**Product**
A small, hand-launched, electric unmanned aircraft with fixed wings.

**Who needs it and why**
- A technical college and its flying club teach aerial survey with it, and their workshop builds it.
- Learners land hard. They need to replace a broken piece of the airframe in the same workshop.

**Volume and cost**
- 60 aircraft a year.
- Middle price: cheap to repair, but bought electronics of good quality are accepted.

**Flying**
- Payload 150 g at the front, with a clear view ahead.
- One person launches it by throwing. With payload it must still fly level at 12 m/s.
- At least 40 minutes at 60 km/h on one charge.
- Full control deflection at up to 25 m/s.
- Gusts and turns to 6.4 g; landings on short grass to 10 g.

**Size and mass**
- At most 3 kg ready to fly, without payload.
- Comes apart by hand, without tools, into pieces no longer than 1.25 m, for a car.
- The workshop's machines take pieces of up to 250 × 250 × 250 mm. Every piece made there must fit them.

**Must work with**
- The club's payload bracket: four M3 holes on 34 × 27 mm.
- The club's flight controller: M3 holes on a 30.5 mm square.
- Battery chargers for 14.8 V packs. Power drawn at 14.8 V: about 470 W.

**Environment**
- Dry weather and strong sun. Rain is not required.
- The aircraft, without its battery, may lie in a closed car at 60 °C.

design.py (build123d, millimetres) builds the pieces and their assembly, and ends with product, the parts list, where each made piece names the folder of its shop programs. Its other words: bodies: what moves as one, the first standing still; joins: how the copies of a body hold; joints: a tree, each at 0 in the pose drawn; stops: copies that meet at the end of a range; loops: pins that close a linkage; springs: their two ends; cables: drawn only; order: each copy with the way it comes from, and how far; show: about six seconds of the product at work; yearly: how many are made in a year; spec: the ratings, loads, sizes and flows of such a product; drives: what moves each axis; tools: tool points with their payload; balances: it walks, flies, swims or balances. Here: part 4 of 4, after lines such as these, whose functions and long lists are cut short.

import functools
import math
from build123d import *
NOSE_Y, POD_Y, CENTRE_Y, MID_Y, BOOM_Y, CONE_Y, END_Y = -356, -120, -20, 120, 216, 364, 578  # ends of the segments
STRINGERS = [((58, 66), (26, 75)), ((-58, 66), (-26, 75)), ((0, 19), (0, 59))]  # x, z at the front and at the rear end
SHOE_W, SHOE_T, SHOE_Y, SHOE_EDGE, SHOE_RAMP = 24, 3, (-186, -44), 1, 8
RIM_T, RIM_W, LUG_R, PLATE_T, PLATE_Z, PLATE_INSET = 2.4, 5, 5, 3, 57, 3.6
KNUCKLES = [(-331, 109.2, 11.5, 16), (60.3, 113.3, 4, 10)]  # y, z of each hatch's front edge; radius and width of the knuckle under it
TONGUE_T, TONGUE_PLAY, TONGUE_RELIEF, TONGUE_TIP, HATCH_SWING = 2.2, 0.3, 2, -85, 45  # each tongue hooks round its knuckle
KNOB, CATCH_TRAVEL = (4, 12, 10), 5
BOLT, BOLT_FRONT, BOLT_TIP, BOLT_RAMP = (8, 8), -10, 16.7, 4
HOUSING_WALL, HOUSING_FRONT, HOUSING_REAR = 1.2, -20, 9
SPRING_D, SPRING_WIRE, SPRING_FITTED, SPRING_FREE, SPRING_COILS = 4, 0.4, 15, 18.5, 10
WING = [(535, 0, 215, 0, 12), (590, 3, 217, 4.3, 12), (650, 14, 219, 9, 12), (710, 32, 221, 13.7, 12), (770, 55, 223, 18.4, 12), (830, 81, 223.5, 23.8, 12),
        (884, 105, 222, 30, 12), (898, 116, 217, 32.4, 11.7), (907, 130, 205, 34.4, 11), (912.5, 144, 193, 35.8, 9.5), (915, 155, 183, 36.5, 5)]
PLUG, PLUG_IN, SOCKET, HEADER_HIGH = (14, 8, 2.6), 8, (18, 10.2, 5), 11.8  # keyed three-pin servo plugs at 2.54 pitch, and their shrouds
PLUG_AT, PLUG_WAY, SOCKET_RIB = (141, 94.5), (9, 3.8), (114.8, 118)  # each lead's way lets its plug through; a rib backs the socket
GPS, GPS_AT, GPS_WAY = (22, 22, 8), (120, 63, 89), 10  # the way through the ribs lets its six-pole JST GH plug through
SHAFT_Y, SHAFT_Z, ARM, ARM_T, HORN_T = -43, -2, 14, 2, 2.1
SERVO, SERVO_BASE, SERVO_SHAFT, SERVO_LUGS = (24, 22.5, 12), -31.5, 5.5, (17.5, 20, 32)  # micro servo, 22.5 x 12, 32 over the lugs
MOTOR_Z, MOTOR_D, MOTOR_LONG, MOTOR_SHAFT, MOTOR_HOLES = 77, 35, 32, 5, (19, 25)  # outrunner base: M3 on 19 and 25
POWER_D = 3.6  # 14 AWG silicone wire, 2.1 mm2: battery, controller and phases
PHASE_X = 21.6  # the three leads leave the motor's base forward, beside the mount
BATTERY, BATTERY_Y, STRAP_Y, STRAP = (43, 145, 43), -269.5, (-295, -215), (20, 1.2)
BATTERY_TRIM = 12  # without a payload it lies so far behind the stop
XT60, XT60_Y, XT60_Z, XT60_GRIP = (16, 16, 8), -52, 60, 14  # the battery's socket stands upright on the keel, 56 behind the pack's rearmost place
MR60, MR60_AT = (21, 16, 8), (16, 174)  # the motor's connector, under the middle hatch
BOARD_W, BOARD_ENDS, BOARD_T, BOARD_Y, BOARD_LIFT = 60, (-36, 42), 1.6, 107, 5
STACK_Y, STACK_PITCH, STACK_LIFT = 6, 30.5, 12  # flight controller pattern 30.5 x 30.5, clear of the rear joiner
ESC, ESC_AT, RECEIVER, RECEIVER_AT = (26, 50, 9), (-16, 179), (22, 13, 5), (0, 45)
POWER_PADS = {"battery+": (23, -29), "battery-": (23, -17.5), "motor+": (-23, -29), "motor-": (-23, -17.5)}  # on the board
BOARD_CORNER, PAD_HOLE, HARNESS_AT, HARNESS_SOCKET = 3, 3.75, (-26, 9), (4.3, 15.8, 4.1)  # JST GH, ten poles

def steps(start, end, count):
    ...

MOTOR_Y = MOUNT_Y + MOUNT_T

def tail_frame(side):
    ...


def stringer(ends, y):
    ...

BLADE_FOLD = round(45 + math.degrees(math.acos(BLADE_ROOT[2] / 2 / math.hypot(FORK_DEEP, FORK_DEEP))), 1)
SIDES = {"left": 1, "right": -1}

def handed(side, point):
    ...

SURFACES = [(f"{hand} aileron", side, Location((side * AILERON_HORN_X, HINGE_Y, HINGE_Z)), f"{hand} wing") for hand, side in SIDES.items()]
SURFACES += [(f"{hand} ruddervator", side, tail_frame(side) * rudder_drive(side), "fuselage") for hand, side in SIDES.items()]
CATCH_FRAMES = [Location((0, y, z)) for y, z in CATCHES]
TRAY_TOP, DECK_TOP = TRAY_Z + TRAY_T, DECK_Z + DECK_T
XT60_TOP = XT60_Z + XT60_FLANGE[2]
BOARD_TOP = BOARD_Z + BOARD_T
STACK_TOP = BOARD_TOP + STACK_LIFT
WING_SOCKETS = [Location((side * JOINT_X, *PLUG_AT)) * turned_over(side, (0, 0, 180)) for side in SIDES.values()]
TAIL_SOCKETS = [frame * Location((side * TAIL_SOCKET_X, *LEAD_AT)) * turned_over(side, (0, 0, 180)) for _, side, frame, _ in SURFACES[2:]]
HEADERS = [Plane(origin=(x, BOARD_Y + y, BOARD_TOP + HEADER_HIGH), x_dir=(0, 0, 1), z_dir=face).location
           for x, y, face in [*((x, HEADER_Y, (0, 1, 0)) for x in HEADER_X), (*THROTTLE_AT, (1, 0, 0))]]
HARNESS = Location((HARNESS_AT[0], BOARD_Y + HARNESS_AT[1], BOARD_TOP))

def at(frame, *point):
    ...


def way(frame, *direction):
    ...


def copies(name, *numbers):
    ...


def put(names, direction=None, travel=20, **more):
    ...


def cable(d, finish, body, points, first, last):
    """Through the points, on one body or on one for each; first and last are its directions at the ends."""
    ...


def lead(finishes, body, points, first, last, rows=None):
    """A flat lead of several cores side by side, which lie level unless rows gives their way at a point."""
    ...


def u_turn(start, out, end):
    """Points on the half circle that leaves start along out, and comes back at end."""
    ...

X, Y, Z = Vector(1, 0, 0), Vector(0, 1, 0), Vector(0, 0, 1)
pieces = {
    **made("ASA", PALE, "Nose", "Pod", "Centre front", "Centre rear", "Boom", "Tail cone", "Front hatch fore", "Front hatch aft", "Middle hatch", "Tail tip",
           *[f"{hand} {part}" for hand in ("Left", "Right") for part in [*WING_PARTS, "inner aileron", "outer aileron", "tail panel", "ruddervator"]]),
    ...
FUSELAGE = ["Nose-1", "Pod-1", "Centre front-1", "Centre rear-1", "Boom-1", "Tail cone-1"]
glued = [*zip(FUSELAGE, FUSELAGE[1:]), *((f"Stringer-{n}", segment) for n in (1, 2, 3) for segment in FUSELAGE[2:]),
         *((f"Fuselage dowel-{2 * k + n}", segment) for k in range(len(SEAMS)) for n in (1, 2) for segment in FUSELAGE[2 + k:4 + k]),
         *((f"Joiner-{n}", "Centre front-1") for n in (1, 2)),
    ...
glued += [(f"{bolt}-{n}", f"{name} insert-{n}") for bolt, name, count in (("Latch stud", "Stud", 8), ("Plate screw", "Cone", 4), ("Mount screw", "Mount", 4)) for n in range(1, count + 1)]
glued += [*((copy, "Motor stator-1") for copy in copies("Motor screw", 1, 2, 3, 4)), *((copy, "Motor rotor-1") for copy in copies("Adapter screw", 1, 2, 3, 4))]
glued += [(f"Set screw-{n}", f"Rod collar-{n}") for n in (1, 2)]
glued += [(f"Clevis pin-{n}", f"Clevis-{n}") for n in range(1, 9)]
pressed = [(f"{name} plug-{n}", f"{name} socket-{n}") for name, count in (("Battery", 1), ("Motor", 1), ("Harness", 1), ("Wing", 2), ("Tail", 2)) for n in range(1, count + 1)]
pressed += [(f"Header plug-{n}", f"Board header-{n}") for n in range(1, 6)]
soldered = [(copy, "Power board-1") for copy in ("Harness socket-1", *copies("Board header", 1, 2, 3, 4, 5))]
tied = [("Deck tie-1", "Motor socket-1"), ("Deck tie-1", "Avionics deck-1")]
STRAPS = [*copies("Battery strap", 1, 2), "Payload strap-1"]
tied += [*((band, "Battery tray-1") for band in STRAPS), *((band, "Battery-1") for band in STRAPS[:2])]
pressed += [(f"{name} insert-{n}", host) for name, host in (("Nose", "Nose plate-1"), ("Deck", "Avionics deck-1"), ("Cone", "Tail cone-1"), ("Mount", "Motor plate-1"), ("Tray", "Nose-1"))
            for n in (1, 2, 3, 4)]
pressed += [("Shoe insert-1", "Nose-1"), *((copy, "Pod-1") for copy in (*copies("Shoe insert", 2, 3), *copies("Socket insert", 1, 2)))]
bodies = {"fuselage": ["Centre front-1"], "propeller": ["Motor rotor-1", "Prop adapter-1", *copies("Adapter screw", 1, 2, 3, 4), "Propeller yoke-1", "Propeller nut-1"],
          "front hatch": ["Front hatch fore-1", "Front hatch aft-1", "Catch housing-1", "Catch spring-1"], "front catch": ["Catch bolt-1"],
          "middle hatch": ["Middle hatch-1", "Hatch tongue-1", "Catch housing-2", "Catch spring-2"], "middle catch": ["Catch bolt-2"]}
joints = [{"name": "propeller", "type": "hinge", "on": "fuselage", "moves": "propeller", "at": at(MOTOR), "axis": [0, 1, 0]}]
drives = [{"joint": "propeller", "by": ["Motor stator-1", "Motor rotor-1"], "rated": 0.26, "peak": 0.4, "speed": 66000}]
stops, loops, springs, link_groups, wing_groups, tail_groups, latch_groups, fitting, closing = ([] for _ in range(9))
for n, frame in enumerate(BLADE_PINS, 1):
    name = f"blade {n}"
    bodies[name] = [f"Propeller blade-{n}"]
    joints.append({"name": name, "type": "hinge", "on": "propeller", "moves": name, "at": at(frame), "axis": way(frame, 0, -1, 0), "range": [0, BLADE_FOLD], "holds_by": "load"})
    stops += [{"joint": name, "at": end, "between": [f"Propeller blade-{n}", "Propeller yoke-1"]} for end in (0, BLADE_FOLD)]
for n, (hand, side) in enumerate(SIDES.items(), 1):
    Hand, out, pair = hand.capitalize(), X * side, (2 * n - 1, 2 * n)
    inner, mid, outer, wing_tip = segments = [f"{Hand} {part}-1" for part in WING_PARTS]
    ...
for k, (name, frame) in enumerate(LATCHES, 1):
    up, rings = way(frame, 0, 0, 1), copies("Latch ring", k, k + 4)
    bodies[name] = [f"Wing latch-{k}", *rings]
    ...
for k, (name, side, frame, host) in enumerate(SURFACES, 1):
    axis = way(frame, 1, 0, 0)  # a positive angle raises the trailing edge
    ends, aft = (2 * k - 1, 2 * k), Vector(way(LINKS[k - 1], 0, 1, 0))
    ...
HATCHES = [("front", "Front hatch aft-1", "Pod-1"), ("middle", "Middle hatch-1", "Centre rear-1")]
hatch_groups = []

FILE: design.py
for k, ((which, lid, keeper), (y, z, *_), frame) in enumerate(zip(HATCHES, KNUCKLES, CATCH_FRAMES), 1):
    hatch, catch, spring_z = f"{which} hatch", f"{which} catch", -0.1 - BOLT[1] / 2
    joints += [{"name": hatch, "type": "turn-slide", "on": "fuselage", "moves": hatch, "at": [0, y, z], "axis": [0, 0, 1], "about": [1, 0, 0],
                "range": {"slide": [0, 80], "turn": [0, HATCH_SWING]}, "comes_out": True,
                "after": {catch: CATCH_TRAVEL, f"{hatch}.turn": HATCH_SWING}, "holds_by": [f"Catch bolt-{k}", keeper]},
               {"name": catch, "type": "slide", "on": hatch, "moves": catch, "at": at(frame, 0, 0, spring_z), "axis": [0, -1, 0], "range": [0, CATCH_TRAVEL]}]
    stops += [{"joint": catch, "at": end, "between": [f"Catch bolt-{k}", lid]} for end in (0, CATCH_TRAVEL)]
    springs.append({"copy": f"Catch spring-{k}", "from": [hatch, at(frame, 0, HOUSING_FRONT, spring_z)], "to": [catch, at(frame, 0, HOUSING_FRONT + SPRING_FITTED, spring_z)]})
    hatch_groups.append({"group": hatch, "steps": [put(lid), put("Front hatch fore-1", -Y) if k == 1 else put("Hatch tongue-1", -Z), put(f"Catch bolt-{k}", -Z),
                                                   put(f"Catch spring-{k}", -Y), put(f"Catch housing-{k}", -Z)]})
    closing.append(put(f"@{hatch}", Z, 80, turn={"at": [0, y, z], "axis": [1, 0, 0], "angle": HATCH_SWING}, aside={f"Catch bolt-{k}": [0, -CATCH_TRAVEL, 0]}))

order = [
    {"group": "board", "steps": [put("Power board-1"), put(["Harness socket-1", *copies("Board header", 1, 2, 3, 4, 5)], Z)]},
    # Board, speed controller and both power sockets are soldered into one harness on the bench.
    {"group": "deck", "steps": [put("Avionics deck-1"), put(copies("Deck insert", 1, 2, 3, 4), Z), put("@board", Z), put(copies("Standoff", 1, 2, 3, 4), Z),
                                put("Flight controller-1", Z), put(copies("Stack screw", 1, 2, 3, 4), Z), put(["Speed controller-1", "Radio receiver-1", "Motor socket-1"], Z),
                                put("Deck tie-1", in_place="threaded"), put(["Harness plug-1", "Header plug-5"], Z)]},
    {"group": "nose plate", "steps": [put("Nose plate-1"), put(copies("Nose insert", 1, 2, 3, 4), -Y)]},
    {"group": "nose", "steps": [put("Nose-1"), put(copies("Tray insert", 1, 2, 3, 4), Z, 100), put("Shoe insert-1", -Z), put("@nose plate", Y, 250), put(copies("Nose screw", 1, 2, 3, 4), -Y)]},
    {"group": "pod", "steps": [put("Pod-1"), put(copies("Socket insert", 1, 2), Z, 80), put(copies("Shoe insert", 2, 3), -Z)]},
    {"group": "motor plate", "steps": [put("Motor plate-1"), put(copies("Mount insert", 1, 2, 3, 4), Y)]},
    {"group": "motor", "steps": [put("Motor mount-1"), put(["Motor stator-1", "Motor rotor-1"], Y, 30), put(copies("Motor screw", 1, 2, 3, 4), -Y)]},
    # All three straps are threaded on the bench, with both faces of the tray in sight, and stay where they are; a worn one is changed in the same way.
    {"group": "tray", "steps": [put("Battery tray-1"), put("Battery grip-1", Z), put("Battery-1", Z, 50), put(STRAPS, in_place="threaded")]},
    *link_groups, *tail_groups, *wing_groups, *latch_groups, *hatch_groups,
    # The rear segments are pegged together dry, and the stringers pushed through; only then is thin glue run into each seam, and from there along the rods.
    put("Centre front-1"), *(step for k, segment in enumerate(FUSELAGE[3:]) for step in (put(copies("Fuselage dowel", 2 * k + 1, 2 * k + 2), Y), put(segment, Y))),
    *(put(f"Stringer-{n}", (stringer(ends, 0) - stringer(ends, 1)).normalized(), 510) for n, ends in enumerate(STRINGERS, 1)),
    put("@deck", -Y, 240), put("Satellite receiver-1", X, 40), put("@pod", -Y), put("@nose", -Y),
    put("Belly shoe-1", -Z), put(copies("Shoe screw", 1, 2, 3), -Z), put("Battery socket-1", Z, 100), put(copies("Socket screw", 1, 2), Z, 80),
    *fitting, put(copies("Header plug", 1, 2, 3, 4), Z, 60), put(copies("Joiner", 1, 2), X, 560),
    # The motor's leads go in ahead of it, plug first, and are plugged under the middle hatch.
    put(copies("Cone insert", 1, 2, 3, 4), Y), put("@motor plate", Y), put(copies("Plate screw", 1, 2, 3, 4), Y), put("@motor", Y), put(copies("Mount screw", 1, 2, 3, 4), Y, 45),
    put("Motor plug-1", path=[[0, -7, 0], [0, 0, 30], [0, -20, 0], [0, 0, 50]]),
    put("@tray", path=[[0, 38, 0], [0, 0, 110]]), put(copies("Tray screw", 1, 2, 3, 4), Z, 100), put("Battery plug-1", Z, 80),
    *closing, put("Prop adapter-1", Y, 30), put(copies("Adapter screw", 1, 2, 3, 4), Y, 30), put(["Propeller yoke-1", *copies("Propeller blade", 1, 2)], Y, 30), put("Propeller nut-1", Y),
]


def pad(name, lift=0):
    x, y = POWER_PADS[name]
    return x, BOARD_Y + y, BOARD_TOP + lift


def plug_end(mouth, further=0):
    """Where the lead leaves a servo plug."""
    return at(mouth, PLUG[0] - PLUG_IN + further, 0, 0)


def pole(size, place, floor, k, socket):
    """Where a wire leaves a power connector, k pitches from its middle."""
    return place[0] + k * 6.6, place[1] + (size[1] if socket else -size[1] / 2), floor + size[2] / 2


def supply_bend(x):
    """A wire leaves the battery's socket downward, and turns aft between the keel's webs."""
    radius = 13
    return [(x, XT60_Y + radius * (1 - math.cos(a)), XT60_TOP - XT60[1] - radius * math.sin(a)) for a in steps(0, math.pi / 2, 2)]


# Rails:  14.8 V, 32 A peak, laid out and fused for 40 A: battery, XT60 plug (the hard isolation), shunts on the power board, speed controller; all on 2.1 mm2 wire.
#         5 V, 3 A, servos only: fuse and converter on the power board, then a resetting 1.1 A fuse for each servo (0.7 A at stall).
#         5 V, 1 A, avionics only: a fuse and a converter of its own feed the flight controller, both receivers and the current sensor (0.36 A).
# Motor:  three phases from the speed controller over the MR60 plug, through the boom and the outlet; the controller brakes, and the blades fold.
# Servos: pulses from the flight controller over the harness to the board's keyed headers, and on to a socket in each wing stub and tail root.
#         Each servo's own lead plugs in there, with 50 mm of slack; every hole on the way lets the plug through.
# Sensors: pack current and voltage over the harness; satellite receiver and radio receiver on the flight controller's serial ports (ground, 5 V, TX, RX).
#          The compass lies in the satellite receiver, and has two cores of its own in that lead: the I2C bus (SCL, SDA).
# Stop:   arming, throttle cut and link-loss failsafe end the pulses on the speed controller's signal lead.
PACK_END, ESC_TOP, ESC_END, PORT_Z, STACK_MID = BATTERY_Y + BATTERY_TRIM + BATTERY[1] / 2, DECK_TOP + ESC[2], ESC_AT[1] + ESC[1] / 2, STACK_TOP + 3.6, BOARD_Y + STACK_Y
SERVO_CORES, SERIAL_CORES, COMPASS_CORES = ("brown", "red", "orange"), ("black", "red", "white", "yellow"), ("green", "blue")
cables = [
    # The pack's leads arch over the tray and come down into the plug; when the pack lies aft, their slack lies on top of it.
    *(cable(POWER_D, finish, "fuselage", [(x, PACK_END, 66), (x, -165, 62), (x, -125, 74), (x, XT60_Y - 24, 102), (x, XT60_Y - 5, 96), (x, XT60_Y, XT60_TOP + XT60_GRIP)], Y, -Z)
      for x, finish in ((-3.3, "red"), (3.3, "black"))),
    cable(POWER_D, "red", "fuselage", [*supply_bend(-3.3), (0, CENTRE_Y + 4, 36), (16, 22, 62), (22, BOARD_Y - 46, 69), pad("battery+")], -Z, -Z),
    cable(POWER_D, "black", "fuselage", [*supply_bend(3.3), (6.6, CENTRE_Y + 4, 37), (22, 20, 68), (23, BOARD_Y - 38, 76), pad("battery-")], -Z, -Z),
    cable(POWER_D, "red", "fuselage", [pad("motor+"), (-32, 90, 72), (-40, 115, 72), (-38, 142, 71), (-26, 168, 71), (-22, 181, ESC_TOP)], Z, -Z),
    cable(POWER_D, "black", "fuselage", [pad("motor-"), (-23.5, 90.5, 72), (-31, 106, 84), (-34, 132, 80), (-28, 156, 78), (-16, 172, 72), (-12, 184, ESC_TOP)], Z, -Z),
    *(cable(POWER_D, "black", "fuselage", [*u_turn((ESC_AT[0] - 4 * k, ESC_END, DECK_TOP + 4), Y, (MR60_AT[0] + 6.6 * k, ESC_END, DECK_TOP + 4)), pole(MR60, MR60_AT, DECK_TOP, k, True)], Y, -Y)
      for k in (-1, 0, 1)),
    *(cable(POWER_D, "black", "fuselage", [*u_turn(pole(MR60, MR60_AT, DECK_TOP, k, False), -Y, pole(MR60, MR60_AT, DECK_TOP + 24, k, False)), (15 + 5 * k, BOOM_Y, 75), (14 + 4 * k, CONE_Y, 71 + 2 * k),
                                           (16 + 2 * k, 480, 75 + 4 * k), (PHASE_X, END_Y - 30, MOTOR_Z + POWER_D * k), (PHASE_X, MOTOR_Y + 2, MOTOR_Z + POWER_D * k)], -Y, Y) for k in (-1, 0, 1)),
    *lead(("black", "white"), "fuselage", [plug_end(HEADERS[4]), (-23, 107, 79), (-18, 125, 79), (-18, 150, 77), (-15, 161, 66), (-15, 162, ESC_TOP)], Z, -Z, {0: Y}),
    *lead(("yellow", "yellow", "black", "black", "red", *["white"] * 5), "fuselage", [at(HARNESS, 0, 0, HARNESS_SOCKET[2] + 3), (-24.5, STACK_MID + 1, PORT_Z - 1.5), (-19, STACK_MID, PORT_Z)], Z, X, dict.fromkeys(range(3), Y)),
    *lead(SERIAL_CORES, "fuselage", [(RECEIVER_AT[0], RECEIVER_AT[1] + RECEIVER[1] / 2, DECK_TOP + 3), (0, BOARD_Y - 38, 64), (0, STACK_MID - 19, PORT_Z)], Y, Y),
    *lead(SERIAL_CORES + COMPASS_CORES, "fuselage", [(GPS_AT[0] - GPS[0] / 2, GPS_AT[1], GPS_AT[2] + 6), (62, GPS_AT[1], GPS_AT[2] + 7), (40, 72, 90), (32, STACK_MID - 9, 76), (19, STACK_MID, PORT_Z)], -X, -X),
]
LEAD_EXIT, LEAD_WAY = (SERVO_BASE + 0.8, SHAFT_Y + SERVO[1] / 2 - SERVO_SHAFT), (-0.6, 0.8, 0)  # the lead leaves the servo's end face, at its base
for n, ((hand, side), wing_header, tail_header) in enumerate(zip(SIDES.items(), (HEADERS[3], HEADERS[0]), (HEADERS[2], HEADERS[1]))):
    wing_drive, tail_drive, root = SURFACES[n][2], SURFACES[n + 2][2], TAIL_SOCKETS[n]
    in_bay = lambda frame, points: [at(frame, *handed(side, p)) for p in points]
    slack = [handed(side, (x, PLUG_AT[0] + 5 * (-1) ** k, PLUG_AT[1] - 1.5)) for k, x in enumerate(steps(370, 160, 19))]
    well = [(*LEAD_EXIT, -5), (-34.2, -35.9, -5), (-37, -39.5, -5), (-36.8, -54, -5.6), (-35.5, -57.8, -1.9), (-34.2, -54, 1.8), (-33.9, -41.2, 0.4)]
    wing_points = [*in_bay(wing_drive, [(*LEAD_EXIT, SHAFT_Z), (-35, -35.6, -1.5), (-43, -36, -1)]), *slack, plug_end(WING_SOCKETS[n], 6), plug_end(WING_SOCKETS[n])]
    cables += [
        *lead(SERVO_CORES, [f"{hand} wing"] * (len(wing_points) - 1) + ["fuselage"], wing_points, handed(side, LEAD_WAY), -X * side, dict.fromkeys(range(len(wing_points) - 2), Z)),
        *lead(SERVO_CORES, "fuselage", [at(WING_SOCKETS[n], -SOCKET[0], 0, 0), handed(side, (70, *PLUG_AT)), handed(side, (44, *PLUG_AT)), plug_end(wing_header, 8), plug_end(wing_header)], -X * side, -Z),
        *lead(SERVO_CORES, "fuselage", [*in_bay(tail_drive, well), plug_end(root)], way(tail_drive, *handed(side, LEAD_WAY)), way(root, -1, 0, 0), dict.fromkeys((0, 1, 2, 6), way(tail_drive, 0, 0, 1))),
        *lead(SERVO_CORES, "fuselage", [at(root, -SOCKET[0], 0, 0), at(root, -SOCKET[0] - 6, 0, 0), (side * 8, 500, 87), (side * 7, 440, 84), (side * 8, CONE_Y, 84), (side * 9, BOOM_Y, 86), (side * 12, 158, 86), plug_end(tail_header)],
              way(root, -1, 0, 0), -Z)]

product = {
    "name": "Printed V-tail unmanned aircraft",
    "yearly": 60,
    "pieces": pieces,
    "bodies": bodies,
    "joins": [[a, b, kind] for kind, pairs in (("glue", glued), ("press", pressed), ("solder", soldered), ("tie", tied)) for a, b in pairs],
    "joints": joints,
    "stops": stops,
    "loops": loops,
    "springs": springs,
    "drives": drives,
    "tools": [{"on": "Nose plate-1", "at": [0, NOSE_Y, PLATE_Z], "payload_kg": 0.15}],
    "balances": True,
    "cables": cables,
    "order": order,
    "show": [
        {"move": {"propeller": 720, "left aileron": 30, "right aileron": -30, "left ruddervator": 30, "right ruddervator": 30}, "seconds": 1, "steady": True},
        {"move": {"propeller": 1800, "left aileron": -30, "right aileron": 30, "left ruddervator": -30, "right ruddervator": -30}, "seconds": 1.5, "steady": True},
        {"move": {"propeller": 2880, "left aileron": 0, "right aileron": 0, "left ruddervator": 30}, "seconds": 1.5, "steady": True},
        {"move": {"propeller": 3600, "left ruddervator": 0, "right ruddervator": 0}, "seconds": 1, "steady": True},
        {"move": {"blade 1": BLADE_FOLD, "blade 2": BLADE_FOLD}, "seconds": 0.8},
    ],
    # Loads: each panel's lift at 6.4 g less its own weight, full rudder at 25 m/s, the pack and the belly in a 10 g landing, full thrust, and the pull on the battery's plug.
    "spec": {"grams": 2500, "size": [2 * WING[-1][0], None, None], "volts": 14.8, "watts": 470,
             "loads": [*({"on": f"{hand} mid wing-1", "newtons": 45, "way": [0, 0, 1]} for hand in ("Left", "Right")),
                       {"on": "Left tail panel-1", "newtons": 9, "way": way(tail_frame(1), 0, 0, 1)},
                       {"on": "Battery tray-1", "newtons": 60, "way": [0, 0, -1]},
                       {"on": "Belly shoe-1", "newtons": 230, "way": [0, 0, 1], "at": [0, SHOE_Y[1] - SHOE_RAMP - 4, 0]},
                       {"on": "Motor mount-1", "newtons": 21, "way": [0, -1, 0]},
                       {"on": "Battery socket-1", "newtons": 40, "way": [0, 0, 1]}]},
}
